A group of universities flies samples and instruments between field stations, and uses the same flights to study hydrogen power. Batteries give it too little time in the air. It needs a hydrogen-powered quadcopter drone that hovers for most of an hour with a parcel. It also needs small fixed wings, which come off so that their share of the lift can be measured. The group already owns, fills and tests the gas cylinders, so the drone must take them.

Two people bring it in a van and put it together by hand. They change the cylinder and any other energy store outdoors. A failed motor must not bring it down. Leaked hydrogen must neither collect nor go unnoticed. A button on the craft and a separate radio must each stop the rotors and shut the gas, even if the autopilot has failed. Red and green side lights show its heading.

The builder is a small metal and plastics workshop without composite laminating. It can pay for one hard production tool.

| Target | Value |
|---|---|
| Volume | 50 a year |
| Payload | 5 kg; parcel 250 x 200 x 250 mm |
| Mass without payload | 25 kg |
| Power source | 4.8 kW, 52 V nominal |
| Hover with payload | at least 50 min |
| Landing reserve without hydrogen | at least 2 min |
| Peak thrust | at least 1.5 times take-off weight |
| Cruise; gusts | at least 10 m/s; 15 m/s |
| Wing area | at least 0.15 m² |
| Over turning propellers | at most 2.5 x 2.5 m, 1.1 m high |
| Longest piece in the van | 1.6 m |
| Stands loaded on a slope of | 10 degrees |
| Weather | showers, up to 35 °C |
| Cylinder | 12 L, 350 bar, 196 x 532 mm, neck M18 x 1.5 |
| Made pieces, with first year's tooling | €6,000 a craft |

**Design reasoning**

**Design decisions**

1. **Size for the weight that I can really build.** Fuel cells (7.2 kg), cylinder with fittings (4.1), battery (1.65), converters (0.7) and drives with propellers (3.4) make 17 kg. The 25 kg target leaves 8 kg for everything else. In plastics and aluminium the rest comes to 11.7 kg. I therefore size for 28.7 kg empty and 33.7 kg loaded, which is 331 N, and report the miss. For hard landings I take 3 g.

2. **Four arms, two propellers on each.** Four single 711 mm propellers would need 4 x 82.7^1.5 / √(2 x 1.225 x 0.397) = 3.05 kW ideally. At 0.75 rotor and 0.85 drive efficiency that is 4.8 kW, with nothing left for losses, and one dead motor ends the flight. Eight arms in a ring, with 50 mm between discs, measure at least 2.55 m across, which is too wide. Coaxial pairs fit in 2.21 m. They need 2.15 kW ideally, times 1.28 for working in each other's wash, or 4.3 kW electrical. If one motor dies, its partner can give 73 N. The opposite pod matches it, and the other two carry (331 - 146) / 2 = 92.5 N each, of 146 available.

3. **Direct drive.** Each rotor needs 1.5 N m to hover and 2.7 N m for its 73 N peak. A 100 rpm/V motor gives 0.095 N m per ampere, so 29 A gives about 2.8 N m and no reducer is needed. The motor's own bearing pair carries the thrust. Motors stand on folded 2 mm stools, and air passes through the pod over motor and controller.

4. **Two fuel cells and a floating battery.** One large cell would be a single point of failure, so I use two of 2.4 kW. Each has a boost converter onto a 50 to 57.4 V bus, which receives about 4.7 kW. A 14-cell, 5 Ah battery starts the cells, covers peaks and leaves a landing reserve.

5. **A body that slopes 20 degrees, nose high.** It lies along the airflow when the craft leans 20 degrees to cruise. Outside cruise, hydrogen rises to the nose, so the detector and two breathers sit there, and the cylinder's relief device is piped out beside them. A level body would meet that airflow 20 degrees nose down. The fuel cells are aft and the battery forward, to balance.

6. **A metal frame inside thin shells.** A low arm at peak thrust loads its inner mount with 146 N x 616 / 56 mm = 1.6 kN. A skin of about 1 mm ABS can't take that at a point. Two folded 1.5 mm longerons, four 1 mm bulkheads and a deck form the frame. A milled cross beam joins the low arms, and two 2 mm hub plates join the high ones.

7. **Arms that plug in by hand.** The arms are 50 x 0.8 mm tubes in sockets 88 mm deep. At the high socket's mouth the stress is 146 N x 648 mm / 1497 mm³ = 63 MPa, under a quarter of 6061-T6's yield. A 1 mm wall would lower it but weigh a quarter more. A union nut draws each arm home, a dowel stops it turning, and a code pin stops a wrong arm 14 mm short. Power and signals connect in the same push. Hands work close round the roots, so the grooves beside the nut's knurl have edges rounded by 0.3 mm, and both legs of each high root's collar end blunt: left whole, the rear leg would taper from 5 mm to a sliver.

8. **Spend the one hard tool on the pods.** The cost aim settles this. The pod shell is a half that fits above and below, so a craft uses eight and a year 400. It is injection moulded in ASA. Fuselage shells, wing skins and box halves are needed 50 to 100 times a year, and are formed over cheap plugs. Small curved pieces are printed in nylon and need no tool.

9. **Wings, skids and box that come off.** Each wing slides onto the body on a 12 mm spar and an 8 mm peg, and one pin locks it. A tube across the fuselage takes the wings' bending. Each skid is one bent 32 x 1 mm tube, held to two arms by wing screws. The box slides onto rails and locks with two pins.

10. **Stops that bypass the autopilot.** Button and stop receiver each open the four arms' power switches and shut the gas valve. A stop needs both contacts of a changeover, so one broken lead in the stop circuit can't stop the rotors.

**Cables and hoses**

- Fuel cell to converter: 6 AWG, 73 A / 13.3 mm² = 5.5 A/mm².
- Converter to board: 8 AWG. Each arm: a 12 AWG pair behind a 70 A fuse.
- Gas: a 6 mm hose to each cell. Each purge hose leaves through the floor.
- Wiring runs inside the arms and wings, with plugs at the roots.

**Making**

- Laser and folding: longerons, bulkheads, deck, stools and rails in 5052, which folds on a radius of one thickness. The laser leaves square edges, and hands slide the box onto the rails, so the rails' edges are broken by 0.3 mm before folding.
- Milling: cross beam, clamps and pylons in 6061.
- Turning: sockets, ferrules and union nuts.
- Sawn tube: arms, spars and pegs.
- Forming: upper shell, belly, wing skins, canopy, rim and box halves, with extra sheet thickness for the draw.
- Nylon powder printing: ducts, saddles, wing roots, tees and plug carriers.
- Bought: propulsion, energy, gas and control units, latches, pins and fasteners.

**Assembly and service**

1. Rivet bulkheads and deck; add saddles, power board and autopilot.
2. Add longerons with converters, cross beam, hub plates and high sockets.
3. Bond ducts and battery sleeve into the belly, lower the frame in, then hang the rails.
4. Build the low roots on the bench, where the sockets align the pylons, and screw them on while their epoxy is wet.
5. Fit the seam shelf, fuel cells, wing sockets, battery and cylinder; screw on the upper shell.
6. Plug in the arms, then fit skids, wings, box and lastly propellers.
7. In service the canopy and the battery door each open with one quarter-turn latch. The 196 mm cylinder leaves through the hatch, which is about 218 mm wide aft and 204 mm forward.

**Check against the brief**

- Volume: suited to 50 a year by the plugs, prints and single mould.
- Payload: the parcel fits (box mouth 252 x 494 mm, 292 mm between the strap eyes' bars, about 300 mm deep). Carrying 5 kg is to be tested.
- Mass: **missed**, 28.7 kg, with about 1 kg of wiring and paint still to add. To reach 25 kg, 4.7 of the 12.7 kg outside power plant and drives would have to go, and I see no cheap way: will the universities accept 29.7 kg, and what strengthening may add?
- Source: **missed** by 0.1 kW. The cells give 2 x 2.4 = 4.8 kW, but the 52 V bus receives about 4.7. It takes stronger cells, unless the universities count the cells' own rating.
- Hover: to be tested. 0.29 kg of gas x 33.3 kWh/kg x 0.5 / 4.4 kW, with the converters' loss, gives 66 min. Supply exceeds need by only 9%. With wiring and paint, at 34.7 kg, the need is 4.3 x (34.7 / 33.7)^1.5 = 4.5 kW, which leaves 4%; about 1 kg more would use that up.
- Reserve: to be tested. 0.259 kWh x 0.8 / 4.3 kW = 2.9 min.
- Thrust and motor loss: to be tested. 8 x 73 / 331 = 1.76.
- Cruise and gusts: to be tested; I estimate 13 m/s.
- Wing area: met, 2 x 0.6 x 0.15 = 0.18 m². Without wings there are no side lights, and the root holes need covers. These covers must carry a red and a green lamp, fed from the wings' own sockets.
- Size: met, 2.21 x 2.08 m and 0.93 m high.
- Longest piece: met, the 1.4 m fuselage.
- By hand: arms, skids, wings and box need no tool. The propellers' 32 screws do, so they must travel on the arms (1.1 m).
- Slope: to be tested; I expect it to tip forward at about 15 degrees.
- Cylinder: met, 196 x 532 mm, M18 x 1.5, 350 bar regulator. This holds the hand valve, so each spare cylinder needs its own. Changing cylinder and battery outdoors, showers, heat, leak detection and both stops: to be tested.
- Leaked hydrogen: not shown. In cruise the body lies level, and its back under the canopy stands about 60 mm above the breathers. Unless the fans prove to clear this pocket, it needs a breather and a detector.
- Side lights: with the wings on, red to port and green to starboard, but **missed** from the ground ahead: in cruise the high pods, 667 to 831 mm out, hide the tips at 777 mm. These pods must carry a red and a green lamp in front. **Missed** without wings; the lit covers need a test from ahead, as the high arms' roots stand before them.
- Cost: not costed; made pieces and tooling must be priced against the €6,000 before release. Plugs, printing, one mould and repeated pieces serve it.

Weak spots that stay open:

- The arms' first bending mode, estimated at 24 to 28 Hz, is crossed at every spin-up; the stress that this adds to their 63 MPa must be measured.
- Seam shelf, longerons, deck, canopy rim and upper shell still need strength tests under motor loads.
- So do the fuel cells' rubber mounts, upside down at 3 g. All these tests must be passed before the first flight; whatever fails is made stronger, which may add mass.
- The canopy seal's squeeze and the pod mould's shut-off need a first sample.
- The power board's heavy copper lacks thermal reliefs, which makes soldering harder.

Open points, which the model below doesn't show yet:

- Whatever the strength tests change: no release before this.
- Lit root covers: they hold up only flights without wings.
- Lamps on the high pods: release waits for them.
- Breather and detector for the pocket under the canopy: release waits for them, or for proof that the fans clear it.
- Mass and source: release waits for the universities' answer.

design.py (build123d, millimetres) builds the pieces and their assembly, and ends with product, the parts list, where each made piece names the folder of its shop programs. Its other words: bodies: what moves as one, the first standing still; joins: how the copies of a body hold; joints: a tree, each at 0 in the pose drawn; after: joints that move first; holds_by: the pair that keeps a setting, or hand, or load; lifts_off: kept on by its weight, or free to be pulled out; cables: drawn only; order: each copy with the way it comes from, and how far; show: about six seconds of the product at work; comes_out: pulls right out; carries: the load of its use; yearly: how many are made in a year; spec: the ratings, loads, sizes and flows of such a product; drives: what moves each axis; tools: tool points with their payload; balances: it walks, flies, swims or balances. Part 1 of 4:

FILE: design.py
"""Hydrogen multirotor: eight propellers on four pods, a sloping winged fuselage, tube skids and a cargo box.

The high end is the nose: the craft pitches toward it to cruise, which puts the red light to port.
"""
import functools
import math
from collections import namedtuple

from build123d import *


SIDES = (-1, 1)  # left (port), right
BASE = (Align.CENTER, Align.CENTER, Align.MIN)
FLIP = Rot(0, 180, 0)
BOND, SKIN_BOND = 0.2, 0.15  # glue lines: on formed and printed faces, and between the wing skins
M3_CLEAR, M4_CLEAR, M5_CLEAR, RIVET_HOLE, DOWEL_D, DOWEL_HOLE, LOCK_HOLE, LOCK_PASS = 3.4, 4.5, 5.5, 3.1, 4, 3.98, 5.2, 6
CLINCH_HOLE, INSERT_HOLE = {3: 4.2, 4: 5.4}, {3: 4, 4: 5, 5: 6}  # self-clinching nuts and heat-set inserts, by thread
WASHER_T, WAVE_T, PANEL_NUT_T, DRIVER_HOLE = 0.8, 0.5, 2.5, 8
SLIP = 0.05  # play of a bored seat

# Fuselage. In its frame y runs from the tail to the nose, and z = 0 is the seam.
HULL_SLOPE = 20
HULL = Pos(0, -699, 298) * Rot(HULL_SLOPE, 0, 0)
HULL_SINK = 30  # the sections' centres lie under the seam, which gives its crease and the draft
HULL_ROWS = ((3, 14, 10), (31, 58, 40), (89, 102, 73), (175, 138, 108), (284, 163, 143), (412, 176, 178), (553, 181, 212), (700, 181, 244),
             (847, 178, 268), (988, 171, 280), (1116, 160, 275), (1225, 140, 247), (1311, 110, 195), (1369, 69, 123), (1399, 12, 22))  # y, half width, height
SHELL_WALL, SHELL_SHEET, BELLY_WALL, BELLY_SHEET, SHELF_T = 1.05, 1.6, 0.9, 1.2, 1.5  # the frame carries the loads; the shells, drawn from sheet, only fair it
FLOOR = -103  # inner face of the belly's flat floor
FLOOR_OUT = FLOOR - BELLY_WALL
BELLY_INSET = (30, 146, 68)  # floor inside the seam: sides, tail, nose
SHELF_IN, SHELF_RIM, SHELF_END, BOW_START, SHELF_EAR = 128, 11, 1120, 1172, 24
SHELF_SLOT, SHELF_SLOT_X, SHELF_SLOT_Y = (96, 18), 156, (510, 620, 772)  # air rises through these to the fuel cells
FOOT_Y, FOOT_END_Y, FOOT, FOOT_PAD = (435, 690, 962), (54, 1362), (12, 10), (30, 24, 3)  # the upper shell's screwed feet
RIM_PLAN = ((121, 707, 116), (109, 1261, 100))  # half outlines: x, y, corner radius
WINDOW_PLAN = ((92, 742, 88), (78, 1200, 70))
HATCH_PLAN = ((111, 717, 106), (100, 1251, 91))
GLASS_PLAN = ((103, 729, 98), (90, 1243, 84))
RIM_WALL, RIM_SHEET, GLASS_WALL, GLASS_SHEET, BEACON_Y, BEACON_D, BEACON_STEM = 1, 1.5, 1, 1.2, 671, 26, 20
SEAL_T, SEAL_GAP, SEAL_BAND = 1.5, 1, (1.5, 7.5)  # foam tape under the rim: free, as squeezed, and how far outside the hatch it lies
TONGUE_HALF, TONGUE_T, TONGUE_REACH, HATCH_PLAY = 36, 2, 6, 0.3
LATCH_Y, LATCH_BARREL, LATCH_PANEL, LATCH_GRIP, PAWL, KEEPER_Y = 1232, 10, 2.7, 9.5, (8, 28, 2), 22  # quarter-turn latches of canopy and battery door
DETECTOR = Pos(0, 43, -14) * FLIP  # from the canopy's latch
GAS_VENT_Y, GAS_VENT_D = (1282, 1298), 10  # breathers at the high end
RELIEF_Y, RELIEF_THREAD, RELIEF_L, SWITCH_Y, SWITCH_HOLE, BOSS_D, BOSS_Z = 1324, 14, 20, 1386, 16.25, 22, (-6.5, 0.5)  # relief outlet and stop button in the nose
INLET_D, INLET_Y, INLET_Z = 20, range(1160, 1317, 26), (-30, -55, -79)  # air enters by both bows of the belly, far ahead of the outlets
DOORWAY_PLAN = ((54, 1296, 6), (54, 1370, 6), (27, 1389, 75))  # the battery's way out through the bow
DOOR_T, DOOR_LAP, DOOR_TOP, DOOR_LATCH_Z, LOUVRE, LOUVRE_X, LOUVRE_Z = 1.5, 6, -20, -54, (7, 48), (16, 26, 36, 46), -70
PURGE_HOLE, LEAD_HOLE, LEAD_HOLE_AT = 4.5, (26, 13), (53, 404)  # an XT90 passes the lead hole
ANTENNA_X, ANTENNA_Y, ANTENNA_L, SMA_D, SMA_L = (24, 88), 722, 80, 6.35, 8  # SMA bulkhead thread 1/4-36
CLIP_AT = (68, 620, 11)  # where the low arms' leads are held over the floor

# Arms. In an arm's frame the origin is the pod's centre, y runs to the root and z is the rotors' axis.
ARM_D, ARM_WALL, ARM_SWEEP, ARM_TIP = 50, 0.8, 30, -50
ARM_BORE = ARM_D - 2 * ARM_WALL
LOW_SPAN, HIGH_SPAN = 668, 749
LOW_PAIR = Pos(0, -644, 312) * Rot(-7, 0, 0)  # each pair of arms leans toward the middle
HIGH_PAIR = Pos(0, 710, 733) * Rot(4, 0, 0)
LOW_MOUTH, HIGH_MOUTH = 590, 648  # where the sockets begin
SOCKET_D, SOCKET_BORE, SOCKET_DEPTH, KEY_AT, KEY_SLOT = 54, 50.2, 88, 82, 4.1
LOW_SOCKET_L, HIGH_SOCKET_L, SOCKET_LIP = 96, 144, 45
WAIST_D, WAIST_RAMP, LOW_WAISTS, HIGH_WAISTS = 52, 3, ((34, 74),), ((20, 74), (90, 128))  # the sockets are turned down between their seats
UNION_M, UNION_PITCH, UNION_THREAD = 58, 1.5, 12  # M58 x 1.5: the nut's crests pass clear over its O-ring
NUT_D, NUT_LIP, NUT_GRIP, NUT_BORE, NUT_MINOR, FERRULE_D, FERRULE_L = 62, 3, 10, 50.6, 56.6, 53.8, 14
NUT_GROOVE_Z, NUT_GROOVE = (4, 21), (60.4, 2, 0.3)  # the rings on both sides of the knurl: where they begin; diameter, width, rounding of the edges
NUT_RING, NUT_RING_AT, NUT_RING_GROOVE = (52, 1.5), 6, 2  # O-ring on the ferrule, squeezed 13% and greased: it brakes the nut against shaking loose
NUT_SEAT, NUT_SEAT_END, NUT_LEAD_ANGLE, NUT_LEAD_R = 54.6, 10.5, 20, 2  # the O-ring's seat in the nut, and its lead-in with a rounded edge (ISO 3601-2)
CLAMP_T, POD_CLAMP_T, CLAMP_CROWN, CLAMP_EAR, CLAMP_EDGE, CLAMP_SLIT = 8, 7, 5, 6, 4, 2  # the pods' clamps are tightened to 1 N m on the thin arm
CLAMP_WINDOW, CLAMP_WINDOW_IN = 8, (3, 1)  # the clamps' corners are drilled out, so far inside the bore's width and height
POD_CLAMP_Y, HUB_CLAMP_AT = 40, (KEY_AT, 136)
WIRE_HOLE, WIRE_HOLE_Y = 18, -8
PLUG, PLUG_GAP, SHROUD_L, SHROUD_WALL, CARRIER_T, CARRIER_IN = (22, 20, 9), 2.5, 8, 1.8, 6, 11  # the arm's plug mates once the dowel is in its slot
PLUG_PLAY, PLUG_LEAD, RECEPTACLE_FLANGE, RECEPTACLE_SCREW_X, RECEPTACLE_WINDOW = 0.2, 0.8, 2, 17, (24, 12)  # an XT90 passes the window
CARRIER_KEY = CARRIER_IN + CARRIER_T / 2  # from the arm's end to the end of its slot
CODE_AT, CODE_L = ((0, 12), (-9, 12), (13, 12), (-15, -12)), 30  # each socket's own pin stops a wrong arm 14 short, before its nut can catch
PYLON_AT, PYLON_D, PYLON_T, PYLON_FOOT, PYLON_SCREWS, PYLON_BORE, PYLON_TAP, PYLON_WINDOW = (26, KEY_AT), 64, 9, 48, 34, SOCKET_D + BOND, 10, 20
FAIRING_D, FAIRING_TOP, FAIRING_H, FAIRING_Y, FAIRING_FLANGE, FAIRING_GAP, COVER_WALL = 69, 86, 105, (602, 689, 746), 7, 0.8, 1.2
COLLAR_ROWS = ((12, 32.5), (22, 34.5), (32, 38.5), (60, 42))  # from the socket's mouth, radius
COLLAR_WALL = 3

# Pods
POD_R, POD_H, POD_RIM_R, POD_MOUTH, POD_LEDGE = 82, 100, 55, 93, 1.5
POD_VENT, POD_LUG = 104, 12  # the mouth is widened between four lugs: the upper rotor's wash runs through the pod, past motors and controllers
POD_NECK = ((60, 57, 91), (76, 45, 66), (92, 36, 48), (106, 31.5, 37), (120, 29, 31), (133, 27.5, 28), (146, 27, 27))  # y, half width, half height
POD_SCREW_X, MOULD_DRAFT = 51, 0.6
STOOL_T, STOOL_TOP, STOOL_W, STOOL_L, STOOL_FOOT, STOOL_TAB = 2, 78, 74, 56, 46, 14
STOOL_WINDOW, STOOL_WINDOW_X, FUSE, FUSE_X = 20, 22, (10, 6, 28), 4.4
MOTOR_D, MOTOR_H, MOTOR_PCD, MOTOR_BASE_T, PROP_PCD, PILOT_D = 90, 32, 36, 7, 23, 10  # motor base 4 x M4 on 36, propeller face 4 x M3 on 23
STATOR_D, STATOR_Z, STATOR_H, SLOTS, POLES = 81, 11, 10, 36, 42
BEARING, BEARING_Z = (12, 24, 6), (2, 18)  # 6901
ESC, ESC_Z, ESC_SCREWS = (60, 12, 30), 53, 48
PROP_R, PROP_HUB_D, PROP_HUB_T, PROP_PLATE_T = 355.5, 36, 8, 2
BLADE_ROWS = ((10, 24, 6, 0), (42, 30, 5.5, 5), (72, 50, 6, 19), (110, 62, 6, 19), (160, 58, 5, 13), (220, 48, 4, 10), (280, 36, 3, 8), (330, 23, 2, 6), (PROP_R, 9, 1, 6))  # radius, chord, thickness, twist
PROP_ANGLES = ((-45, -92), (-41, -90), (59, 42), (-30, -40))  # upper and lower, from +x

# Skids
SKID_D, SKID_WALL, SKID_BEND = 32, 1, 72
LOW_TEE_Y, HIGH_TEE_Y, LOW_TEE_L, HIGH_TEE_L = 547, 528, 48, 66
LEG_RAKE, POST_FOOT = 41, (380, 251)
TEE_D, TEE_GAP, TEE_EAR_X, TEE_EAR_T, TEE_SOCKET_D, TEE_SEAT, TEE_REACH = 62, 0.5, 37, 12, 44, 30, 64

# Wings. In a wing's frame x runs out along the trailing edge and y to the leading edge.
WING_ROOT, WING_DIHEDRAL, WING_INCIDENCE = (178, 788, 6), 3.4, 12
WING_L, ROOT_CHORD, TIP_CHORD, WING_THICK, WING_SKIN = 600, 200, 100, 0.15, 0.85  # NACA 0015
SKIN_X = (22, 586)  # the root fillet is a piece of its own
RIB_X, RIB_T = (230, 430, 583), 3
SPAR_D, SPAR_WALL, SPAR_Y, SPAR_X = 12, 1, 70, (-60, 440)
PEG_D, PEG_WALL, PEG_Y, PEG_X = 8, 1, 150, (-45, 34)
WING_BLOCK_X, WING_BASE, WING_SCREW_Y = (108, 163), ((128, 150), (842, 948), (0, 9)), (892, 916)
TANG_X, TANG_Y, TANG_W, TANG_Z, TANG_PORT, WING_LOCK_X = (-34, 24), 110, 14, (-5.6, 2.4), 20, 13  # a pin from under the wing locks it to the socket's tang
LAMP_PLUG_L, LAMP_BARREL = 14, (5.5, 9.5)  # DC plug 5.5 x 2.1 in the spar's end
BRIDGE, BRIDGE_HALF = Pos(0, 873, 10), 162  # a tube that carries the wings' bending across the fuselage

# Frame
FRAME_T, LONGERON_X, LONGERON_Y, LONGERON_LOW, LEDGE_X, LEDGE_END, SILL_X = 1.5, 123, (279, 1172), -85, 144, 973, 100
LEDGE_HOLE_X, RELIEF_R = 135, 10  # round reliefs end the flanges on both sides of the tower
BEAM = Pos(0, 350, LONGERON_LOW)  # in the cross beam's frame the longerons sit on z = 0
BEAM_UNDER, BEAM_OVER, BEAM_STEP, BEAM_SINK = (4, 15), 6, 7.5, 4.5  # down to the outer and the inner pylon, up between the sills; step from the outer screws; counterbores
LUG, LUG_Y, BEAM_BOLT_Z = (4, 16, 21), (-26, 38), -72
LUG_X = LONGERON_X + FRAME_T + LUG[0] / 2
BEAM_PLAN = ((66, -10, 30), (110, -38, 6), (128.5, -35, 1), (128.5, -14, 10), (136, -3, 4), (136, 7, 3), (128.5, 13, 10), (128.5, 46), (116, 46, 10), (85, 34, 30))
BEAM_WINDOWS = (((59, -4, 9), (75, 28, 9)), ((75, -5, 9), (99, -21, 9), (119, 17, 9), (119, 34, 9), (90, 25, 9)))  # half the middle one, and the right one
BULKHEAD_T, BULKHEAD_Y, BULKHEAD_TOP, BULKHEAD_LIP = 1, (740, 870, 1000, 1148), -42, 18
DECK_T, DECK_W, DECK_Y, DECK_LIP = 1, 172, (736, 1200), 12
DECK_Z = BULKHEAD_TOP + DECK_T
HUB_T, HUB_HALF, HUB_WINDOW, HUB_SEAT_Y, HUB_TOWER_Y = 2, 141, 32, (-405, -322), (-465, -415)

# Power plant and electronics
CELL, CELL_Y, CELL_Z, CELL_LUG_Y, CELL_LUG_T, MOUNT_H = (240, 174, 160), (345, 525), -76, 55, 4, 15
CELL_RISE, CELL_SHOULDER = 46, (50, 38)  # the hood rises from the fan's end to the back; its bevels, wide and high
FAN_D, FAN_Z, DUCT_W, DUCT_L, DUCT_WALL, PURGE_Y = 96, -22, 102, 68, 1, 76
BOOST, BOOST_Y, BOOST_Z, BOOST_SCREWS, BOOST_BASE = (96, 68, 28), 676, -46, 108, 3  # a converter on each longeron
TANK_D, TANK_L, TANK_DOME, TANK_NECK = 196, 532, 70, 25
TANK = Pos(0, 615, 99) * Rot(5, 0, 0)
STOP_ANGLE, STOP_PAD, STOP_T = 35, (20, 3), 12  # the cylinder's tail dome rests on a rubber pad, so far round from its pole
STOP_PLAN = ((622, 46), (626, 27), (676, -22, 20), (728, -101), (739.8, -101), (739.8, -89), (735.5, -86), (735.5, 20), (640, 56))  # the strut behind it: y, z
STOP_WINDOW = ((684, -12, 4), (727, -76, 3), (727, -12, 4))
REGULATOR, VALVE, GAS_THREAD, GAS_PITCH = (110, 70, 35), (30, 34, 30), 9.73, 0.907  # outlet port G 1/8
NECK_RING, NECK_GLAND, VALVE_RING, VALVE_GLAND = (18, 2.5), (24, 2), (10, 1.5), (13.8, 1.2)  # O-rings, and their recesses: 20% of squeeze
KNOB, OUTLET, RELIEF_PORT = Pos(0, 24, REGULATOR[2] / 2), Pos(0, 45, -REGULATOR[2] / 2), Pos(0, REGULATOR[1] + 12, 0)
SADDLE_W, SADDLE_ARC, SADDLE_T, SADDLE_HALF, SADDLE_SCREW_X, LINER_T, STRAP_W, STRAP_T = 36, 96, 3, 77, 36, 2, 25, 1.2
BATTERY, BATTERY_AT, SLEEVE_L, SLEEVE_PLAY = (100, 140, 55), Pos(0, 1240, -99.5), 118, 0.5  # in a sleeve under the deck, away from the gas fittings
MAIN_PLUG, MAIN_AT, MAIN_PLUG_SCREW_X, MAIN_PAD_T = (46, 26, 12), Pos(-24, 1286, -38) * Rot(0, 0, 90), (-17, -5), 2  # on the sleeve, behind the battery door
BOARD, BOARD_Y, BOARD_HOLES, STANDOFF_H = (160, 116, 2.4), 833, (148, 24), 10
POWER_PLUG, POWER_PIN_D, POWER_PIN_Y, LEAD_PITCH = (22, 28, 10), 5.2, 46, 5.5
CELL_LEAD, BUS_LEAD = 8, 6  # over their silicone: 6 AWG from each fuel cell, 8 AWG from each converter and the battery
POWER_PORTS = {"low left": (-54, -1), "cell 1": (-18, -1), "cell 2": (18, -1), "low right": (54, -1), "high left": (-54, 1), "battery": (-20, 1), "high right": (54, 1)}  # x, edge
SIGNAL_PORTS = {"lamp left": (-62, 8), "valve": (-62, 0), "converter 1": (-62, -8), "lamp right": (62, 8), "beacon": (62, 0), "converter 2": (62, -8),
                "autopilot": (12, 8), "remote": (-44, 8), "switch": (46, 8), "detector": (46, 0)}
LAMP_BOARD, LAMP_PADS = (14, 8, 1), 10
PILOT, PILOT_AT, TRAY, DAMPER = (44, 84, 30), (15, 942), (54, 92, 2), (14, 6)
RADIO, RADIO_AT, REMOTE_AT = (36, 56, 16), (15, 1090), (-60, 1116)
GNSS_D, GNSS_AT = 38, (Pos(0, 100, 0), Pos(0, 1330, 104) * Rot(-HULL_SLOPE, 0, 0))  # in tail and nose, under plastic only: together they give the heading

# Cargo box
BOX_HALF, BOX_L, BOX_H, BOX_Y, BOX_TOP, BOX_R, BOX_EDGE, BOX_WALL, BOX_SHEET, BOX_DRAFT = 150, 546, 312, 1015, -114, 40, 24, 1, 1.9, 3
BOX_MOUTH, BOX_STRIP, STRIP_INSET, STRIP_TOP = (252, 494), 16, BOX_WALL + 0.5, -2
ANCHOR_Y, ANCHOR_BASE, ANCHOR_BAR, ANCHOR_SLOT = 150, (60, 3), (8, 4), 4  # two eyes for the cargo strap
RAIL_T, RAIL_X, RAIL_Y, RAIL_TOP, RAIL_LOW, RAIL_SCREW_X, RAIL_SCREW_Y = 2, 167.5, (915, 1175), -105, -157, 110, (940, 1040, 1130)
SPACER_D = 8  # the rails hang from the longerons on spacers that pass through the floor
RUNNER, RUNNER_WALL, BOX_LOCK_Y, LOCK_STACK = (15, 2 * (BOX_Y - RAIL_Y[0] + RAIL_T), 20), 2, 1105, 19.4  # centred on the box, which seats and locks either way round
RAIL_WINDOW, RAIL_WINDOW_X, RAIL_WINDOW_Y = 36, 137, (1002, 1050, 1098, 1146)


# ---------------------------------------------------------------- places

def point(frame, x=0, y=0, z=0):
    return (frame * Pos(x, y, z)).position


def way(frame, x=0, y=0, z=0):
    return point(frame, x, y, z) - frame.position


def facing(origin, direction):
    return Plane(origin, z_dir=direction).location


def at_height(frame, z):
    """Where a frame's z axis reaches that height."""
    up = way(frame, z=1)
    return frame.position + up * ((z - frame.position.Z) / up.Z)


def clamp_height(bore):
    return bore / 2 + CLAMP_CROWN


def clamp_bolts(bore, z):
    return [Pos(s * (bore / 2 + CLAMP_EAR), 0, z) for s in SIDES]


def bolt_circle(pcd, z):
    return [Rot(0, 0, 45 + 90 * k) * Pos(pcd / 2, 0, z) for k in range(4)]


IN_HULL = HULL.inverse()
LOW_ARMS = [LOW_PAIR * Pos(s * LOW_SPAN, 0, 0) * Rot(0, 0, s * (90 - ARM_SWEEP)) for s in SIDES]
HIGH_ARMS = [HIGH_PAIR * Pos(s * HIGH_SPAN, 0, 0) * Rot(0, 0, s * (90 + ARM_SWEEP)) for s in SIDES]
ARMS, ARM_NAMES = LOW_ARMS + HIGH_ARMS, ("low left", "low right", "high left", "high right")
MOUTHS = [arm * Pos(0, y, 0) for arms, y in ((LOW_ARMS, LOW_MOUTH), (HIGH_ARMS, HIGH_MOUTH)) for arm in arms]
DRIVES = [arm * turn for arm in ARMS for turn in (Pos(), FLIP)]  # upper, lower
MOTORS = [drive * Pos(0, 0, STOOL_TOP) for drive in DRIVES]
POD_CENTRES = [pair * Pos(s * span, 0, 0) for pair, span in ((LOW_PAIR, LOW_SPAN), (HIGH_PAIR, HIGH_SPAN)) for s in SIDES]
ROTORS = [pod * Rot(0, 0, angle) * turn * Pos(0, 0, STOOL_TOP) for pod, angles in zip(POD_CENTRES, PROP_ANGLES) for angle, turn in zip(angles, (Pos(), FLIP))]
PROPS = [rotor * Pos(0, 0, MOTOR_H + PROP_HUB_T / 2) * (FLIP if k % 2 else Pos()) for k, rotor in enumerate(ROTORS)]
SPINS = (1, -1, -1, 1, -1, 1, 1, -1)  # 1 is counter-clockwise from above

HULL_UP = way(LOW_ARMS[1].inverse() * HULL, z=1)
PYLON_ROLL, PYLON_LEAN = math.degrees(math.atan2(HULL_UP.X, HULL_UP.Z)), math.degrees(math.asin(-HULL_UP.Y))
FAIRINGS = [IN_HULL * arm * Rot(0, s * PYLON_ROLL, 0) for s, arm in zip(SIDES, LOW_ARMS)]
PYLONS = [[frame * Pos(0, LOW_MOUTH + y, 0) for frame in FAIRINGS] for y in PYLON_AT]  # outer, inner
PYLON_H = [(at_height(pair[1], LONGERON_LOW - under) - pair[1].position).length for pair, under in zip(PYLONS, BEAM_UNDER)]
PYLON_TOPS = [Pos(0, 0, h) * Rot(PYLON_LEAN, 0, 0) for h in PYLON_H]
PYLON_TAPS = [Pos(s * PYLON_SCREWS / 2, -1, 0) for s in SIDES]
PYLON_BOLTS = [Pos(p.X, p.Y, LONGERON_LOW + (BEAM_OVER - BEAM_SINK if abs(p.X) < SILL_X else FRAME_T * (abs(p.X) < LONGERON_X)))
               for pair, top in zip(PYLONS, PYLON_TOPS) for pylon in pair for p in (point(pylon * top * tap) for tap in PYLON_TAPS)]
BEAM_HOLES = [BEAM.inverse() * bolt for bolt in PYLON_BOLTS]
BEAM_BOLTS = [facing((s * LONGERON_X, BEAM.position.Y + y, BEAM_BOLT_Z), (-s, 0, 0)) for s in SIDES for y in LUG_Y]

HUB, HUB_Z = IN_HULL * HIGH_PAIR, clamp_height(SOCKET_D)
HUB_CLAMPS = [IN_HULL * mouth * Pos(0, y, 0) for mouth in MOUTHS[2:] for y in HUB_CLAMP_AT]
HUB_BOLTS = [clamp * bolt for clamp in HUB_CLAMPS for bolt in clamp_bolts(SOCKET_D, HUB_Z + HUB_T)]
HUB_NUTS = [bolt * Pos(0, 0, -2 * (HUB_Z + HUB_T) - FRAME_T * (abs(bolt.position.X) > LONGERON_X)) * FLIP for bolt in HUB_BOLTS]
HUB_RIVETS = [HUB * Pos(s * (HUB_HALF - 7), y, z) for ys, z in (((-358, -332), -HUB_Z), ((-457, -440, -423), HUB_Z + HUB_T)) for s in SIDES for y in ys]
MAIN_SCREWS = [Pos(x, 0, 0) for x in MAIN_PLUG_SCREW_X]
LONGERONS = [Plane((s * (LONGERON_X + FRAME_T / 2) - FRAME_T / 2, 0, 0), (0, 1, 0), (1, 0, 0)).location for s in SIDES]
BULKHEADS = [Pos(0, y + BULKHEAD_T, 0) * Rot(90, 0, 0) for y in BULKHEAD_Y]
LIP_MID = 11
FRAME_RIVETS = [facing((s * (LONGERON_X + FRAME_T), y + LIP_MID, z), (s, 0, 0)) for s in SIDES for y in BULKHEAD_Y for z in (-73, -55)]
DECK = Pos(0, 0, BULKHEAD_TOP)
DECK_RIVETS = [Pos(x, y + LIP_MID, DECK_Z) for y in BULKHEAD_Y[1::2] for x in (-70, 0, 70)]
SADDLE_Y = BULKHEAD_Y[::2]
SADDLE_SCREWS = [Pos(s * SADDLE_SCREW_X, y + LIP_MID, DECK_Z + SADDLE_T) for y in SADDLE_Y for s in SIDES]
CRADLES = [TANK * Pos(0, (y - point(TANK, z=-TANK_D / 2).Y) / way(TANK, y=1).Y + SADDLE_W / 2 - 4, 0) for y in SADDLE_Y]
CELLS = [Pos(0, y, 0) * Rot(0, 0, turn) for y, turn in zip(CELL_Y, (180, 0))]  # the fans face away from each other
DUCTS = [cell * Pos(0, CELL[1] / 2, 0) for cell in CELLS]
CELL_LUGS = [Pos(s * LEDGE_HOLE_X, e * CELL_LUG_Y, 0) for s in SIDES for e in SIDES]
CELL_MOUNTS = [cell * lug for cell in CELLS for lug in CELL_LUGS]
BOOSTS = [Plane((s * LONGERON_X, BOOST_Y, BOOST_Z), (0, -s, 0), (-s, 0, 0)).location for s in SIDES]
BOOST_HOLES = [Pos(s * BOOST_SCREWS / 2, 0, 0) for s in SIDES]
BOOST_MOUNTS = [boost * hole for boost in BOOSTS for hole in BOOST_HOLES]
STOP_COS, STOP_SIN = math.cos(math.radians(STOP_ANGLE)), math.sin(math.radians(STOP_ANGLE))
STOP = TANK * facing((0, TANK_DOME * (1 - STOP_COS), -TANK_D / 2 * STOP_SIN), (0, -TANK_D / 2 * STOP_COS, -TANK_DOME * STOP_SIN)) * Pos(0, 0, STOP_PAD[1])
ANTENNAS = [Pos(x, ANTENNA_Y, 0) for x in ANTENNA_X]
WING_SCREWS = [Pos(s * LEDGE_HOLE_X, y, 0) for s in SIDES for y in WING_SCREW_Y]
SHELL_SCREWS = [Pos(s * LEDGE_HOLE_X, y, 0) for y in FOOT_Y for s in SIDES] + [Pos(0, y, 0) for y in FOOT_END_Y]
WINGS = [Pos(s * WING_ROOT[0], *WING_ROOT[1:]) * Rot(0, -s * WING_DIHEDRAL, 0) * Rot(WING_INCIDENCE, 0, 0) * (FLIP if s < 0 else Pos()) for s in SIDES]
WING_LOCKS = [wing * Pos(WING_LOCK_X, TANG_Y, s * (TANG_Z[1] - LOCK_STACK)) * (FLIP if s > 0 else Pos()) for s, wing in zip(SIDES, WINGS)]
RAILS = [Pos(0, sum(RAIL_Y) / 2, 0) * Plane((s * (RAIL_X + RAIL_T / 2) - RAIL_T / 2, 0, 0), (0, 1, 0), (1, 0, 0)).location for s in SIDES]
RAIL_SCREWS = [Pos(s * RAIL_SCREW_X, y, RAIL_TOP) for s in SIDES for y in RAIL_SCREW_Y]
RUNNER_Z = RAIL_LOW + RAIL_T + RUNNER[2] / 2
BOX_FLOOR = Pos(0, BOX_Y, BOX_TOP - BOX_H + STRIP_INSET + SHELF_T)
BOX_LOCKS = [Plane((s * (RAIL_X + RAIL_T), BOX_LOCK_Y, RUNNER_Z), (0, s, 0), (s, 0, 0)).location for s in SIDES]
BOX_HALVES = [Plane((0, BOX_Y, BOX_TOP), (0, s, 0), (s, 0, 0)).location for s in SIDES]
BOARD_AT = Pos(0, BOARD_Y, DECK_Z + STANDOFF_H)
STANDOFFS = [Pos(s * BOARD_HOLES[0] / 2, BOARD_Y + e * BOARD_HOLES[1] / 2, DECK_Z) for s in SIDES for e in SIDES]

LOW_TEES = [arm * Pos(0, LOW_TEE_Y, 0) * Rot(0, 0, 90 - 90 * s) for s, arm in zip(SIDES, LOW_ARMS)]
HIGH_TEES = [arm * Pos(0, HIGH_TEE_Y, 0) for arm in HIGH_ARMS]
TEE_EARS = [tee * Pos(s * TEE_EAR_X, 0, 0) for tee in LOW_TEES + HIGH_TEES for s in SIDES]
LEG = Rot(0, 180 - LEG_RAKE, 0)
SKID_HEEL, SKID_TOE = at_height(LOW_TEES[1] * LEG, SKID_D / 2), Vector(*POST_FOOT, SKID_D / 2)
POST = facing((0, 0, 0), point(HIGH_TEES[1].inverse(), *SKID_TOE))
SKID_PATH = [p - SKID_HEEL for p in (point(LOW_TEES[1] * LEG, z=TEE_SEAT), SKID_HEEL, SKID_TOE, point(HIGH_TEES[1] * POST, z=TEE_SEAT))]


# ---------------------------------------------------------------- shared shapes

def rounded(corners):
    """A face through corners (x, y) or (x, y, radius)."""
    spots, edges, ends = [Vector(*c[:2]) for c in corners], [], []
    for k, (corner, p) in enumerate(zip(corners, spots)):
        a, b = (spots[k - 1] - p).normalized(), (spots[(k + 1) % len(spots)] - p).normalized()
        r, half = corner[2] if len(corner) > 2 else 0, math.acos(a.dot(b)) / 2
        ends.append((p + a * (r / math.tan(half)), p + b * (r / math.tan(half))))
        if r:
            edges.append(Edge.make_three_point_arc(ends[-1][0], p + (a + b).normalized() * (r / math.sin(half) - r), ends[-1][1]))
    edges += [Edge.make_line(ends[k - 1][1], ends[k][0]) for k in range(len(ends))]
    face = Face(Wire(edges))
    return face if face.normal_at().Z > 0 else -face


def symmetric(half):
    return rounded([*half, *((-c[0], *c[1:]) for c in reversed(half))])


def grown(plan, by):
    """A half outline of two corners, larger all round."""
    return symmetric([(x + by, y + s * by, r + by) for s, (x, y, r) in zip(SIDES, plan)])


def rod(places, d, start, end, mode=Mode.ADD):
    """A cylinder along the z axis of each place."""
    with Locations(*[p * Pos(0, 0, start) for p in (places if isinstance(places, list) else [places])]):
        Cylinder(d / 2, end - start, align=BASE, mode=mode)


def bore(places, d, start, end):
    rod(places, d, start, end, Mode.SUBTRACT)


def drill(holes):
    add([place * Solid.make_cylinder(d / 2, depth) for place, d, depth in holes], mode=Mode.SUBTRACT)


def block(xs, ys, zs, mode=Mode.ADD):
    with Locations((xs[0], ys[0], zs[0])):
        Box(xs[1] - xs[0], ys[1] - ys[0], zs[1] - zs[0], align=Align.MIN, mode=mode)


def about(size, centre=0):
    return centre - size / 2, centre + size / 2


ORIGIN, ALONG_X, ALONG_Y, ACROSS = Pos(), Rot(0, 90, 0), Rot(-90, 0, 0), Plane.YZ.location


@functools.cache
def arched(rows, wall=0.0, sink=0):
    """Half ellipses lofted along y through rows (y, half width, height); with a wall, the room inside."""
    sections = []
    for k, (y, *axes) in enumerate(rows):
        before, after = rows[max(k - 1, 0)], rows[min(k + 1, len(rows) - 1)]
        slopes = [math.atan2(after[i] - before[i], after[0] - before[0]) for i in (1, 2)]
        shift = wall * math.sin(sum(slopes) / 2)
        a, h = (v - (wall - shift * math.sin(s)) / math.cos(s) for v, s in zip(axes, slopes))
        spots = [Vector(a * math.cos(i * math.pi / 8), y + shift, h * math.sin(i * math.pi / 8) - sink) for i in range(9)]
        arch = Edge.make_spline(spots, [Vector(0, 0, s * h * math.pi / 8) for s in (1, -1)], parameters=list(range(9)), scale=False)
        sections.append(Wire([arch, Edge.make_line(spots[-1], spots[0])]))
    return Solid.make_loft(sections)


def skin_between(body, room, plane):
    """The wall between a body and its room, over the plane on which its rim lies."""
    (rim, *outside), (mouth, *inside) = (solid.split(plane).faces().sort_by(Axis(plane.origin, plane.z_dir)) for solid in (body, room))
    return Solid(Shell([*outside, *inside, Face(rim.outer_wire(), [mouth.outer_wire()])]))


def dome(wall=0.0):
    return arched(HULL_ROWS, wall, HULL_SINK)


@functools.cache
def on_crown(y):
    """A place on the fuselage's back, z square to the skin."""
    spot, normal = max(dome().find_intersection_points(Axis((0, y, 0), (0, 0, 1))), key=lambda hit: hit[0].Z)
    return Pos(0, y, spot.Z) * Rot(math.degrees(math.atan(-normal.Y / normal.Z)), 0, 0)


@functools.cache
def seam_points():
    """The seam from the tail round by the right side."""
    seam = dome().split(Plane.XY).faces().filter_by(Plane.XY)[0].split(Plane.YZ)
    side = Wire([e for e in seam.edges() if e.geom_type != GeomType.LINE])
    half = sorted((side.position_at(k / 32 - math.sin(k * math.pi / 16) / 10) for k in range(33)), key=lambda p: p.Y)
    return [(p.X, p.Y) for p in half] + [(-p.X, p.Y) for p in half[-2:0:-1]]


def waterline(z, sides=0, tail=0, nose=0):
    """The seam's outline at height z, drawn in by so much."""
    spots = seam_points()
    wide, y0, y1 = max(x for x, _ in spots), spots[0][1], max(y for _, y in spots)
    spots = [Vector(x * (1 - sides / wide), y + tail - (tail + nose) * (y - y0) / (y1 - y0), z) for x, y in spots]
    return Wire([Edge.make_spline(spots, periodic=True, parameters=list(range(len(spots) + 1)))])


@functools.cache
def tub(wall=0.0):
    """The belly's body, from a little over the seam down to its floor; with a wall, the room inside."""
    lines, top = [], 6 + wall
    for k in range(6):
        z = top + (FLOOR_OUT + wall - top) * k / 5
        u = z / FLOOR_OUT
        lines.append(waterline(z, *(v * (0.3 * u + 0.7 * u ** 3) + wall * math.hypot(1, v * (0.3 + 2.1 * u * u) / FLOOR_OUT) for v in BELLY_INSET)))
    return Solid.make_loft(lines)


@functools.cache
def on_belly(y, z, toward):
    """Where a ray from the middle plane leaves the belly, and the skin's normal there."""
    return max(tub().find_intersection_points(Axis((0, y, z), toward)), key=lambda hit: hit[0].dot(Vector(toward)))


def on_bow(z):
    """A place on the belly's stem, z square to the skin and y up along it."""
    spot, normal = on_belly(DOORWAY_PLAN[0][1], z, (0, 1, 0))
    return Plane((0, spot.Y, z), (-1, 0, 0), (0, normal.Y, normal.Z)).location


def chord(x):
    return ROOT_CHORD + (TIP_CHORD - ROOT_CHORD) * x / WING_L


def foil(x, inset=0.0, reach=1.0):
    """Points of the wing's upper surface at x, from the leading edge back over that share of the chord."""
    c, spots = chord(x), []
    surface = lambda t: Vector(x, c * (1 - t * t), 5 * WING_THICK * c * (0.2969 * t - 0.126 * t ** 2 - 0.3516 * t ** 4 + 0.2843 * t ** 6 - 0.095 * t ** 8))
    for k in range(13):
        t = math.sqrt(reach) * k / 12
        along = (surface(t + 1e-4) - surface(t - 1e-4)).normalized()
        spots.append(surface(t) + Vector(0, -along.Z, along.Y) * inset)
    return spots


def foil_face(x, inset=0.0, reach=1.0, slim=1.0):
    upper = [Vector(p.X, p.Y, p.Z * slim) for p in foil(x, inset, reach)]
    spots = upper[::-1] + [Vector(p.X, p.Y, -p.Z) for p in upper[1:]]
    return Face(Wire([Edge.make_spline(spots, parameters=list(range(len(spots)))), Edge.make_line(spots[-1], spots[0])]))


def half_wing(inset, past, depth):
    """The wing's upper half on a plinth of that depth, running past both ends of the skin."""
    sections = []
    for x in (SKIN_X[0] - past, SKIN_X[1] + past):
        spots = foil(x, inset)
        plinth = [spots[-1], Vector(x, spots[-1].Y - past, -depth), Vector(x, spots[0].Y + 0.3, -depth), spots[0]]
        sections.append(Wire([Edge.make_spline(spots, parameters=list(range(len(spots)))), *(Edge.make_line(p, q) for p, q in zip(plinth, plinth[1:]))]))
    return Solid.make_loft(sections, ruled=True)


# Sheet metal. A flange leaves its parent at (x, y) toward "heading" (degrees from +y), and folds up (1) or down (-1) by 90 degrees
# on a radius of one thickness; "length" is its flat beyond the bend. Fasteners are (places, hole), in the same frame as "at", the sheet's own place.
Flange = namedtuple("Flange", "x y heading width fold length flanges", defaults=[()])
Sheet = namedtuple("Sheet", "face t flanges fasteners at", defaults=[(), (), ORIGIN])


def pierced(sheet, face, frame):
    """A leaf of the sheet, with a hole for each fastener that stands on it."""
    into = (sheet.at * frame).inverse()
    with BuildSketch() as leaf:
        add(face)
        for places, d in sheet.fasteners:
            for place in (into * p for p in places):
                x, y, z = place.position
                if abs(way(place, z=1).Z) > 0.999 and abs(z) < 7 and face.is_inside((x, y, 0)):
                    with Locations((x, y)):
                        Circle(d / 2, mode=Mode.SUBTRACT)
    return leaf.face()


def hinge_of(flange, t):
    """Where a flange's bend begins, the height of its axis, and where its flat begins."""
    root, z = Pos(flange.x, flange.y, 0) * Rot(0, 0, flange.heading), 2 * t if flange.fold > 0 else -t
    return root, z, root * Pos(0, 0, z) * Rot(90 * flange.fold, 0, 0) * Pos(0, 0, -z)


def flange_face(flange):
    return symmetric([(flange.width / 2, 0), (flange.width / 2, flange.length, 0 if flange.flanges else 3)])


def folded(sheet):
    with BuildPart() as part:
        leaves = [(sheet.face, ORIGIN, sheet.flanges)]
        for face, frame, flanges in leaves:
            extrude(frame * pierced(sheet, face, frame), sheet.t, dir=way(frame, z=1))
            for flange in flanges:
                root, z, beyond = hinge_of(flange, sheet.t)
                edge = frame * root * Rot(90, 0, 0) * symmetric([(flange.width / 2, 0), (flange.width / 2, sheet.t)])
                revolve(edge, Axis(point(frame * root, z=z), way(frame * root, x=flange.fold)), 90)
                leaves.append((flange_face(flange), frame * beyond, flange.flanges))
    return part.part


def turned(profile):
    """A solid of revolution about z from corners (diameter, z)."""
    with BuildPart() as part:
        with BuildSketch(Plane.XZ):
            add(rounded([(d / 2, *rest) for d, *rest in profile]))
        revolve(axis=Axis.Z)
    return part.part


def mirrored(piece, plane=Plane.YZ):
    with BuildPart() as part:
        mirror(piece, plane)
    return part.part


# ---------------------------------------------------------------- fuselage

ARM_PORT_D = SOCKET_D + 4
ARM_PORTS = [IN_HULL * mouth * ALONG_Y for mouth in MOUTHS[2:]]


def shell_holes():
    """Holes that are drilled in the upper shell: place (z points in), diameter, depth."""
    holes = [(Pos(0, 0, -drop) * port, ARM_PORT_D, 80) for port in ARM_PORTS for drop in (0, 14)]  # open to the seam, so that the shell drops over the sockets
    holes += [(wing * Pos(10, y, 0) * Rot(0, -90, 0), d + 1, 35) for wing in WINGS for y, d in ((SPAR_Y, SPAR_D), (PEG_Y, PEG_D))]
    holes += [(Pos(0, 0, -drop) * wing * Pos(10, TANG_Y, 0) * Rot(0, -90, 0), TANG_PORT, 35) for wing in WINGS for drop in (2, 13, 24)]  # and over the tangs
    crown = [(BEACON_Y, BEACON_STEM), (RELIEF_Y, BOSS_D), (SWITCH_Y, BOSS_D), *((y, GAS_VENT_D) for y in GAS_VENT_Y)]
    return holes + [(on_crown(y) * Pos(0, 0, 2) * FLIP, d + 0.5, 16) for y, d in crown]


def make_upper_shell():
    with BuildPart() as shell:
        add(skin_between(dome(), dome(SHELL_WALL), Plane.XY.offset(BOND / 2)))
        extrude(symmetric(HATCH_PLAN), 300, mode=Mode.SUBTRACT)
        drill(shell_holes())
    return shell.part


def belly_openings():
    with BuildSketch() as plan:
        with Locations(*[duct * Pos(0, DUCT_L / 2, 0) for duct in DUCTS]):
            RectangleRounded(DUCT_W - 4, DUCT_L - 4, 6)
        add(symmetric(DOORWAY_PLAN))
        for pylon in PYLONS[0] + PYLONS[1]:
            spot, across = at_height(pylon, FLOOR + 6), way(pylon, x=1)
            with Locations((spot.X, spot.Y)):
                RectangleRounded(PYLON_D - 4, PYLON_T + 8, 4, rotation=math.degrees(math.atan2(across.Y, across.X)))
        with Locations(*[(s * LEAD_HOLE_AT[0], LEAD_HOLE_AT[1]) for s in SIDES]):
            RectangleRounded(*LEAD_HOLE, 3.5)
    return plan.sketch


def belly_holes():
    under = Pos(0, 0, FLOOR_OUT - 1)
    floor = [(cell * Pos(0, PURGE_Y, 0), PURGE_HOLE) for cell in CELLS] + [(screw * Pos(0, 0, -RAIL_TOP), SPACER_D + 0.5) for screw in RAIL_SCREWS] + [(place, 6.5) for place in ANTENNAS]
    holes = [(port, ARM_PORT_D, 80) for port in ARM_PORTS] + [(under * place, d, 12) for place, d in floor]
    holes += [(under * screw, DRIVER_HOLE, 80) for screw in SHELL_SCREWS[:-1]]  # the nose's screw is reached through the door
    for spot, normal in (on_belly(y, z, (1, 0, 0)) for y in INLET_Y for z in INLET_Z):
        holes += [(facing((s * spot.X, spot.Y, spot.Z), (-s * normal.X, -normal.Y, -normal.Z)) * Pos(0, 0, -2), INLET_D, 14) for s in SIDES]
    return holes


def make_belly():
    with BuildPart() as belly:
        add(skin_between(tub(), tub(BELLY_WALL), -Plane.XY.offset(-SHELF_T - BOND / 2)))
        extrude(belly_openings(), 120, dir=(0, 0, -1), mode=Mode.SUBTRACT)
        drill(belly_holes())
    return belly.part


def seam_shelf_sheet():
    """Lies between the shells' rims and ties them to the longerons."""
    with BuildSketch() as plan:
        add(Face(waterline(0)))
        with BuildSketch(mode=Mode.SUBTRACT):
            add(Face(waterline(0, SHELF_RIM, SHELF_RIM, SHELF_RIM)))
            for s in SIDES:
                add(rounded([(s * SHELF_IN, LONGERON_Y[0], 6), (s * 200, LONGERON_Y[0]), (s * 200, LEDGE_END), (s * SHELF_IN, LEDGE_END, 6)]), mode=Mode.SUBTRACT)
            add(symmetric([(200, y) for y in about(GNSS_D, GNSS_AT[0].position.Y)]), mode=Mode.SUBTRACT)  # a thwart for the tail's receiver
        add(symmetric([(200, 0), (200, SHELF_END)]), mode=Mode.INTERSECT)
        add(symmetric([(SHELF_EAR, FOOT_END_Y[0] - 26), (SHELF_EAR / 2, FOOT_END_Y[0] + 9, 6)]))
        with Locations(*[(s * SHELF_SLOT_X, y) for s in SIDES for y in SHELF_SLOT_Y]):
            SlotOverall(*SHELF_SLOT, rotation=90, mode=Mode.SUBTRACT)
    return Sheet(plan.face(), SHELF_T, fasteners=[(CELL_MOUNTS + WING_SCREWS + SHELL_SCREWS, M4_CLEAR)])


def make_seam_shelf():
    return folded(seam_shelf_sheet())


def seam_bow_sheet():
    with BuildSketch() as plan:
        add(Face(waterline(0)))
        add(Face(waterline(0, SHELF_RIM, SHELF_RIM, SHELF_RIM)), mode=Mode.SUBTRACT)
        add(symmetric([(200, 0), (200, BOW_START)]), mode=Mode.SUBTRACT)
        add(symmetric([(SHELF_EAR / 2, FOOT_END_Y[1] - 9, 6), (SHELF_EAR, FOOT_END_Y[1] + 28)]))
    return Sheet(plan.face(), SHELF_T, fasteners=[(SHELL_SCREWS, M4_CLEAR)])


def make_seam_bow():
    return folded(seam_bow_sheet())


@functools.cache
def foot_places(y):
    """Over a station's screws, x square to the shell's rim."""
    if y in FOOT_END_Y:
        return [Pos(0, y, 0) * Rot(0, 0, 90 * SIDES[FOOT_END_Y.index(y)])]
    _, normal = max(dome().find_intersection_points(Axis((0, y, FOOT_PAD[1] / 2), (1, 0, 0))), key=lambda hit: hit[0].X)
    return [Pos(s * LEDGE_HOLE_X, y, 0) * Rot(0, 0, 90 - s * (90 - math.degrees(math.atan(normal.Y / normal.X)))) for s in SIDES]


def shell_foot(y):
    """Bonded inside the upper shell, and screwed from below through the belly: the shell lifts off for service"""
    into = [place.inverse() for place in foot_places(y)]
    with BuildPart() as foot:
        block((0, 60), about(FOOT_PAD[0]), (0, FOOT_PAD[1]))
        add(into[0] * dome(SHELL_WALL + FOOT_PAD[2]), mode=Mode.SUBTRACT)
        with BuildSketch():
            SlotCenterPoint((30, 0), (0, 0), FOOT[0])
        extrude(amount=FOOT[1])
        add(into[0] * dome(SHELL_WALL + SKIN_BOND), mode=Mode.INTERSECT)
        bore(ORIGIN, INSERT_HOLE[4], 0, FOOT[1])
    return foot.part


def make_rear_foot():
    return shell_foot(FOOT_Y[0])


def make_middle_foot():
    return shell_foot(FOOT_Y[1])


def make_front_foot():
    return shell_foot(FOOT_Y[2])


def make_tail_foot():
    return shell_foot(FOOT_END_Y[0])


def make_nose_foot():
    return shell_foot(FOOT_END_Y[1])


GLASS_TOP, LATCH_SEAT = BOND - SEAL_GAP, SEAL_GAP + RIM_WALL + 0.2  # the sheet thins least on the crown


def latch_hole():
    return [(on_crown(LATCH_Y) * Pos(0, 0, 3) * FLIP, LATCH_BARREL + 0.2, 10)]


def make_canopy_rim():
    with BuildPart() as rim:
        with BuildSketch():
            add(symmetric(RIM_PLAN))
            add(symmetric(WINDOW_PLAN), mode=Mode.SUBTRACT)
        extrude(amount=300)
        add(dome(-SEAL_GAP - RIM_WALL), mode=Mode.INTERSECT)
        add(dome(-SEAL_GAP), mode=Mode.SUBTRACT)
        drill(latch_hole())
    return rim.part

def make_canopy():
    with BuildPart() as canopy:
        extrude(symmetric(GLASS_PLAN), 300)
        add(dome(GLASS_TOP), mode=Mode.INTERSECT)
        add(dome(GLASS_TOP + GLASS_WALL), mode=Mode.SUBTRACT)
        drill(latch_hole())
    return canopy.part


def make_canopy_seal():
    """Drawn free: the shell squeezes it by a third."""
    with BuildPart() as seal:
        with BuildSketch():
            add(grown(HATCH_PLAN, SEAL_BAND[1]))
            add(grown(HATCH_PLAN, SEAL_BAND[0]), mode=Mode.SUBTRACT)
        extrude(amount=300)
        add(dome(-SEAL_GAP), mode=Mode.INTERSECT)
        add(dome(SEAL_T - SEAL_GAP), mode=Mode.SUBTRACT)
    return seal.part


def make_canopy_tongue():
    """Hooks under the shell at the canopy's low end; its shoulder butts on the hatch's round end, which stops and centres the canopy"""
    start, end = HATCH_PLAN[0][1] - 2 * TONGUE_REACH, WINDOW_PLAN[0][1] + 8
    with BuildSketch() as lip:
        add(symmetric([(TONGUE_HALF + 1, start), (TONGUE_HALF + 1, end)]))
        add(grown(HATCH_PLAN, -HATCH_PLAY), mode=Mode.SUBTRACT)
    rebates = []
    for plan, depth in ((lip.sketch, SHELL_WALL + BOND / 2), (grown(GLASS_PLAN, 0.5), GLASS_TOP + GLASS_WALL + BOND)):
        with BuildPart() as rebate:
            extrude(plan, 300)
            add(dome(depth), mode=Mode.SUBTRACT)
        rebates.append(rebate.part)
    with BuildPart() as tongue:
        with BuildSketch():
            add(symmetric([(TONGUE_HALF, start), (TONGUE_HALF, end)]))
            add(grown(HATCH_PLAN, TONGUE_REACH), mode=Mode.INTERSECT)
            add(symmetric(WINDOW_PLAN), mode=Mode.SUBTRACT)
        extrude(amount=280)
        add(dome(GLASS_TOP), mode=Mode.INTERSECT)
        add(dome(SHELL_WALL + TONGUE_T), mode=Mode.SUBTRACT)
        add(rebates, mode=Mode.SUBTRACT)
    return tongue.part


def keeper(room, half, length):
    """Bonded inside a skin, in a latch's frame; the pawl rides up a ramp onto it."""
    under, ramp = LATCH_SEAT - LATCH_GRIP, half / 2 * math.tan(math.radians(10))
    with BuildPart() as part:
        extrude(Plane.XZ.offset(-KEEPER_Y) * symmetric([(half / 2, under), (half, under + ramp), (half, 2)]), length, dir=(0, 1, 0))
        add(room, mode=Mode.INTERSECT)
    return part.part


def make_latch_block():
    """Takes the canopy's pawl and carries the hydrogen detector"""
    with BuildPart() as latch:
        add(keeper(on_crown(LATCH_Y).inverse() * dome(SHELL_WALL + BOND), 14, 18))
        block(about(14), (PAWL[1] + 3, PAWL[1] + 15), (DETECTOR.position.Z, LATCH_SEAT - LATCH_GRIP + 0.5))
    return latch.part


def make_door_keeper():
    return keeper(on_bow(DOOR_LATCH_Z).inverse() * tub(BELLY_WALL + BOND), 9, 7)


def make_battery_door():
    """Louvred; it slides aft onto the bow, its tongue over the floor"""
    half, sill = DOORWAY_PLAN[0][:2]
    latch = on_bow(DOOR_LATCH_Z)
    with BuildPart() as door:
        with BuildSketch(Plane.XZ.offset(DOOR_LAP - sill)):
            add(symmetric([(half + DOOR_LAP, FLOOR - 10), (half + DOOR_LAP, DOOR_TOP, 8)]))
            with Locations(*[(s * x, LOUVRE_Z) for s in SIDES for x in LOUVRE_X]):
                SlotOverall(LOUVRE[1], LOUVRE[0], rotation=90, mode=Mode.SUBTRACT)
        extrude(amount=-120)
        add(tub(-BOND - DOOR_T), mode=Mode.INTERSECT)
        add(tub(-BOND), mode=Mode.SUBTRACT)
        block(about(2 * TONGUE_HALF), (sill + HATCH_PLAY, sill + 5), (FLOOR_OUT - 1, FLOOR + BOND + TONGUE_T))
        block(about(2 * TONGUE_HALF), (sill - TONGUE_REACH, sill + 5), (FLOOR + BOND, FLOOR + BOND + TONGUE_T))
        rod(latch, 17, LATCH_SEAT - LATCH_PANEL, LATCH_SEAT)
        bore(latch, LATCH_BARREL + 0.3, -5, 5)
        bore(SHELL_SCREWS[-1], DRIVER_HOLE, FLOOR, 0)
    return door.part


def skin_boss(y, hole):
    """Bonded into the upper shell from inside: two flat faces for a panel fitting"""
    with BuildPart() as boss:
        rod(ORIGIN, BOSS_D + 9, BOSS_Z[0], 0)
        add(on_crown(y).inverse() * dome(SHELL_WALL + BOND), mode=Mode.INTERSECT)
        rod(ORIGIN, BOSS_D, *BOSS_Z)
        bore(ORIGIN, hole, *BOSS_Z)
    return boss.part


def make_switch_boss():
    return skin_boss(SWITCH_Y, SWITCH_HOLE)


def make_relief_boss():
    return skin_boss(RELIEF_Y, RELIEF_THREAD + 0.3)


def make_receiver_shelf():
    """Bonded inside the nose"""
    into = GNSS_AT[1].inverse()
    with BuildPart() as shelf:
        block(about(FOOT_PAD[0]), (0, 70), (-12, 10))
        add(into * dome(SHELL_WALL + FOOT_PAD[2]), mode=Mode.SUBTRACT)
        with BuildSketch():
            SlotCenterPoint((0, 40), (0, 0), FOOT_PAD[0] - 2)
        extrude(amount=-FOOT_PAD[2])
        add(into * dome(SHELL_WALL + SKIN_BOND), mode=Mode.INTERSECT)
    return shelf.part


def make_beacon_lens():
    with BuildPart() as lens:
        add(turned([(0, -2), (BEACON_D, -2), (BEACON_D, 1.5, 1), (BEACON_D / 2, 5.5, 10), (0, 5.5)]))
        add(on_crown(BEACON_Y).inverse() * dome(-BOND / 2), mode=Mode.SUBTRACT)
        rod(ORIGIN, BEACON_STEM, -2, 1)
        block(about(LAMP_BOARD[0] + 0.4), about(LAMP_BOARD[1] + 0.4), (-2, 1), Mode.SUBTRACT)
        block(about(LAMP_BOARD[0] - 1), about(LAMP_BOARD[1] - 1), (1, 2.8), Mode.SUBTRACT)
    return lens.part


# ---------------------------------------------------------------- frame

def longeron_sheet(side):
    bend, outside = 2 * FRAME_T, LONGERON_X + 2 * FRAME_T
    low, top, (tail, nose) = LONGERON_LOW + bend, -SHELF_T - bend, LONGERON_Y
    seat = [tuple(point(HUB, 0, y, -HUB_Z - HUB_T - bend))[1:] for y in HUB_SEAT_Y]
    tower = [tuple(point(HUB, 0, y, HUB_Z - bend))[1:] for y in HUB_TOWER_Y]
    fore = [(*tuple(point(HUB, 0, HUB_SEAT_Y[0] - back, -HUB_Z - HUB_T - bend - RELIEF_R - 0.5))[1:], RELIEF_R) for back in (0, 2 * RELIEF_R + 2)]
    aft = [(LEDGE_END + ahead, top - RELIEF_R - 0.5, RELIEF_R) for ahead in (2 * RELIEF_R, 0)]
    with BuildSketch() as web:
        add(rounded([(tail, low), (nose, low), (nose, seat[1][1] - 8), seat[1], seat[0], *fore, tower[1], tower[0], *aft, (LEDGE_END, top), (tail, top)]))
        with Locations(*[(y, (low + top) / 2) for y in (465, 565, BOOST_Y, 814, 940, 1085)]):
            SlotOverall(78, 44, mode=Mode.SUBTRACT)
    flanges = [Flange((a[0] + b[0]) / 2, (a[1] + b[1]) / 2, HUB.orientation.X, math.dist(a, b), side, HUB_HALF - outside) for a, b in (tower, seat)]
    flanges += [Flange((tail + LEDGE_END) / 2, top, 0, LEDGE_END - tail, side, LEDGE_X - outside), Flange((tail + nose) / 2, low, 180, nose - tail, -side, LONGERON_X - FRAME_T - SILL_X)]
    bolts = BEAM_BOLTS + PYLON_BOLTS + HUB_NUTS + SHELL_SCREWS + [Pos(0, 0, LONGERON_LOW - RAIL_TOP) * p for p in RAIL_SCREWS]
    access = [Pos(p.position.X, p.position.Y, 0) for p in PYLON_BOLTS]  # for the screw under the ledge and its driver
    holes = [(bolts, M4_CLEAR), (FRAME_RIVETS + HUB_RIVETS, RIVET_HOLE), (CELL_MOUNTS + WING_SCREWS + BOOST_MOUNTS, CLINCH_HOLE[4]), (access, 7.5)]
    return Sheet(web.face(), FRAME_T, flanges, holes, LONGERONS[side > 0])


def make_longeron_left():
    return folded(longeron_sheet(-1))


def make_longeron_right():
    return folded(longeron_sheet(1))


def bulkhead_sheet():
    bend = 2 * BULKHEAD_T
    half, low, top, step, lip = LONGERON_X - bend, FLOOR + bend, BULKHEAD_TOP - bend, LONGERON_LOW + 4, BULKHEAD_LIP - bend
    with BuildSketch() as web:
        add(symmetric([(SILL_X - 3, low), (SILL_X - 3, step, 2), (half, step), (half, top)]))
        with Locations((0, (low + top) / 2)), GridLocations(62, 0, 3, 1):
            SlotOverall(50, 30, mode=Mode.SUBTRACT)
    flanges = [Flange(s * half, (step + top) / 2 - 1, -90 * s, top - step - 2, -1, lip) for s in SIDES]
    flanges += [Flange(0, top, 0, DECK_W, -1, lip), Flange(0, low, 180, 2 * (SILL_X - 3), -1, lip)]
    first = lambda places, k: [Pos(0, BULKHEAD_Y[0] - BULKHEAD_Y[k], 0) * p for p in places]
    return Sheet(web.face(), BULKHEAD_T, flanges, [(FRAME_RIVETS + first(DECK_RIVETS, 1), RIVET_HOLE), (SADDLE_SCREWS, M4_CLEAR)], BULKHEADS[0])


def make_bulkhead():
    return folded(bulkhead_sheet())


def beam_windows():
    middle, right = BEAM_WINDOWS
    return [symmetric(middle), *(rounded([(s * x, *rest) for x, *rest in right]) for s in SIDES)]


def beam_step(side):
    """What is cut from under one end for the outer pylon's foot: corners, the step's own two first."""
    aft, fore = (Vector(side * p.position.X, p.position.Y) for p in BEAM_HOLES[2:4])
    along = (fore - aft).normalized()
    out = Vector(along.Y, -along.X) * side
    return [tuple(aft + along * a + out * b)[:2] for a, b in ((-25, -BEAM_STEP), (55, -BEAM_STEP), (55, 18), (-25, 18))]


def make_cross_beam():
    """Carries the bending of the two low arms across the belly, and by its lugs their twist into the longerons."""
    with BuildPart() as beam:
        with BuildSketch(Plane.XY.offset(-BEAM_UNDER[1])):
            add(symmetric(BEAM_PLAN))
            add(beam_windows(), mode=Mode.SUBTRACT)
        extrude(amount=BEAM_UNDER[1] + BEAM_OVER)
        for s in SIDES:
            block(sorted((s * (SILL_X - 1), s * 150)), about(120), (0, BEAM_OVER), Mode.SUBTRACT)
            extrude(Pos(0, 0, -BEAM_UNDER[1]) * rounded(beam_step(s)), BEAM_UNDER[1] - BEAM_UNDER[0], mode=Mode.SUBTRACT)
        with Locations(*[(s * LUG_X, y) for s in SIDES for y in LUG_Y]):
            Box(*LUG, align=BASE)
        bore(BEAM_HOLES, M4_CLEAR, -20, 0)
        bore(BEAM_HOLES[4:], DRIVER_HOLE, 0, BEAM_SINK)
        bore([BEAM.inverse() * bolt for bolt in BEAM_BOLTS], M4_CLEAR, -8, 0)
    return beam.part


def deck_sheet():
    half, length = DECK_W / 2 - 2 * DECK_T, DECK_Y[1] - DECK_Y[0]
    with BuildSketch() as web:
        add(symmetric([(half, DECK_Y[0]), (half, DECK_Y[1])]))
        for x, y, wide, long in ((0, 817, 126, 96), (-45, 945, 56, 96), (-42, 1053, 66, 56), (58, 1083, 36, 116)):
            with Locations((x, y)):
                RectangleRounded(wide, long, 10, mode=Mode.SUBTRACT)
    flanges = [Flange(s * half, sum(DECK_Y) / 2, -90 * s, length, 1, DECK_LIP - 2 * DECK_T) for s in SIDES]
    return Sheet(web.face(), DECK_T, flanges, [(DECK_RIVETS, RIVET_HOLE), (SADDLE_SCREWS, M4_CLEAR), (STANDOFFS, M3_CLEAR)], DECK)


def make_deck():
    return folded(deck_sheet())


HUB_PLATES = [HUB * Pos(0, 0, -HUB_Z - HUB_T), HUB * Pos(0, 0, HUB_Z)]
HUB_WINDOWS = [IN_HULL * mouth * Pos(0, sum(HUB_CLAMP_AT) / 2, s * HUB_Z) for mouth in MOUTHS[2:] for s in SIDES]  # between each socket's two clamps
HUB_HOLES = [(HUB_BOLTS + HUB_NUTS, M4_CLEAR), (HUB_RIVETS, RIVET_HOLE), (HUB_WINDOWS, HUB_WINDOW)]


def lower_hub_plate_sheet():
    plan = symmetric([(55, -392, 10), (77, -430, 6), (95, -430, 6), (122, -407, 10), (HUB_HALF, HUB_SEAT_Y[0] + 2, 4), (HUB_HALF, HUB_SEAT_Y[1], 6), (85, HUB_SEAT_Y[1], 20), (45, -340, 20)])
    return Sheet(plan, HUB_T, (), HUB_HOLES, HUB_PLATES[0])


def make_lower_hub_plate():
    return folded(lower_hub_plate_sheet())


def upper_hub_plate_sheet():
    plan = symmetric([(48, -379, 20), (80, -427, 6), (122, HUB_TOWER_Y[0], 6), (HUB_HALF, HUB_TOWER_Y[0], 6), (HUB_HALF, -385, 10), (106, -326, 6), (45, -336, 20)])
    return Sheet(plan, HUB_T, (), HUB_HOLES, HUB_PLATES[1])


def make_upper_hub_plate():
    return folded(upper_hub_plate_sheet())
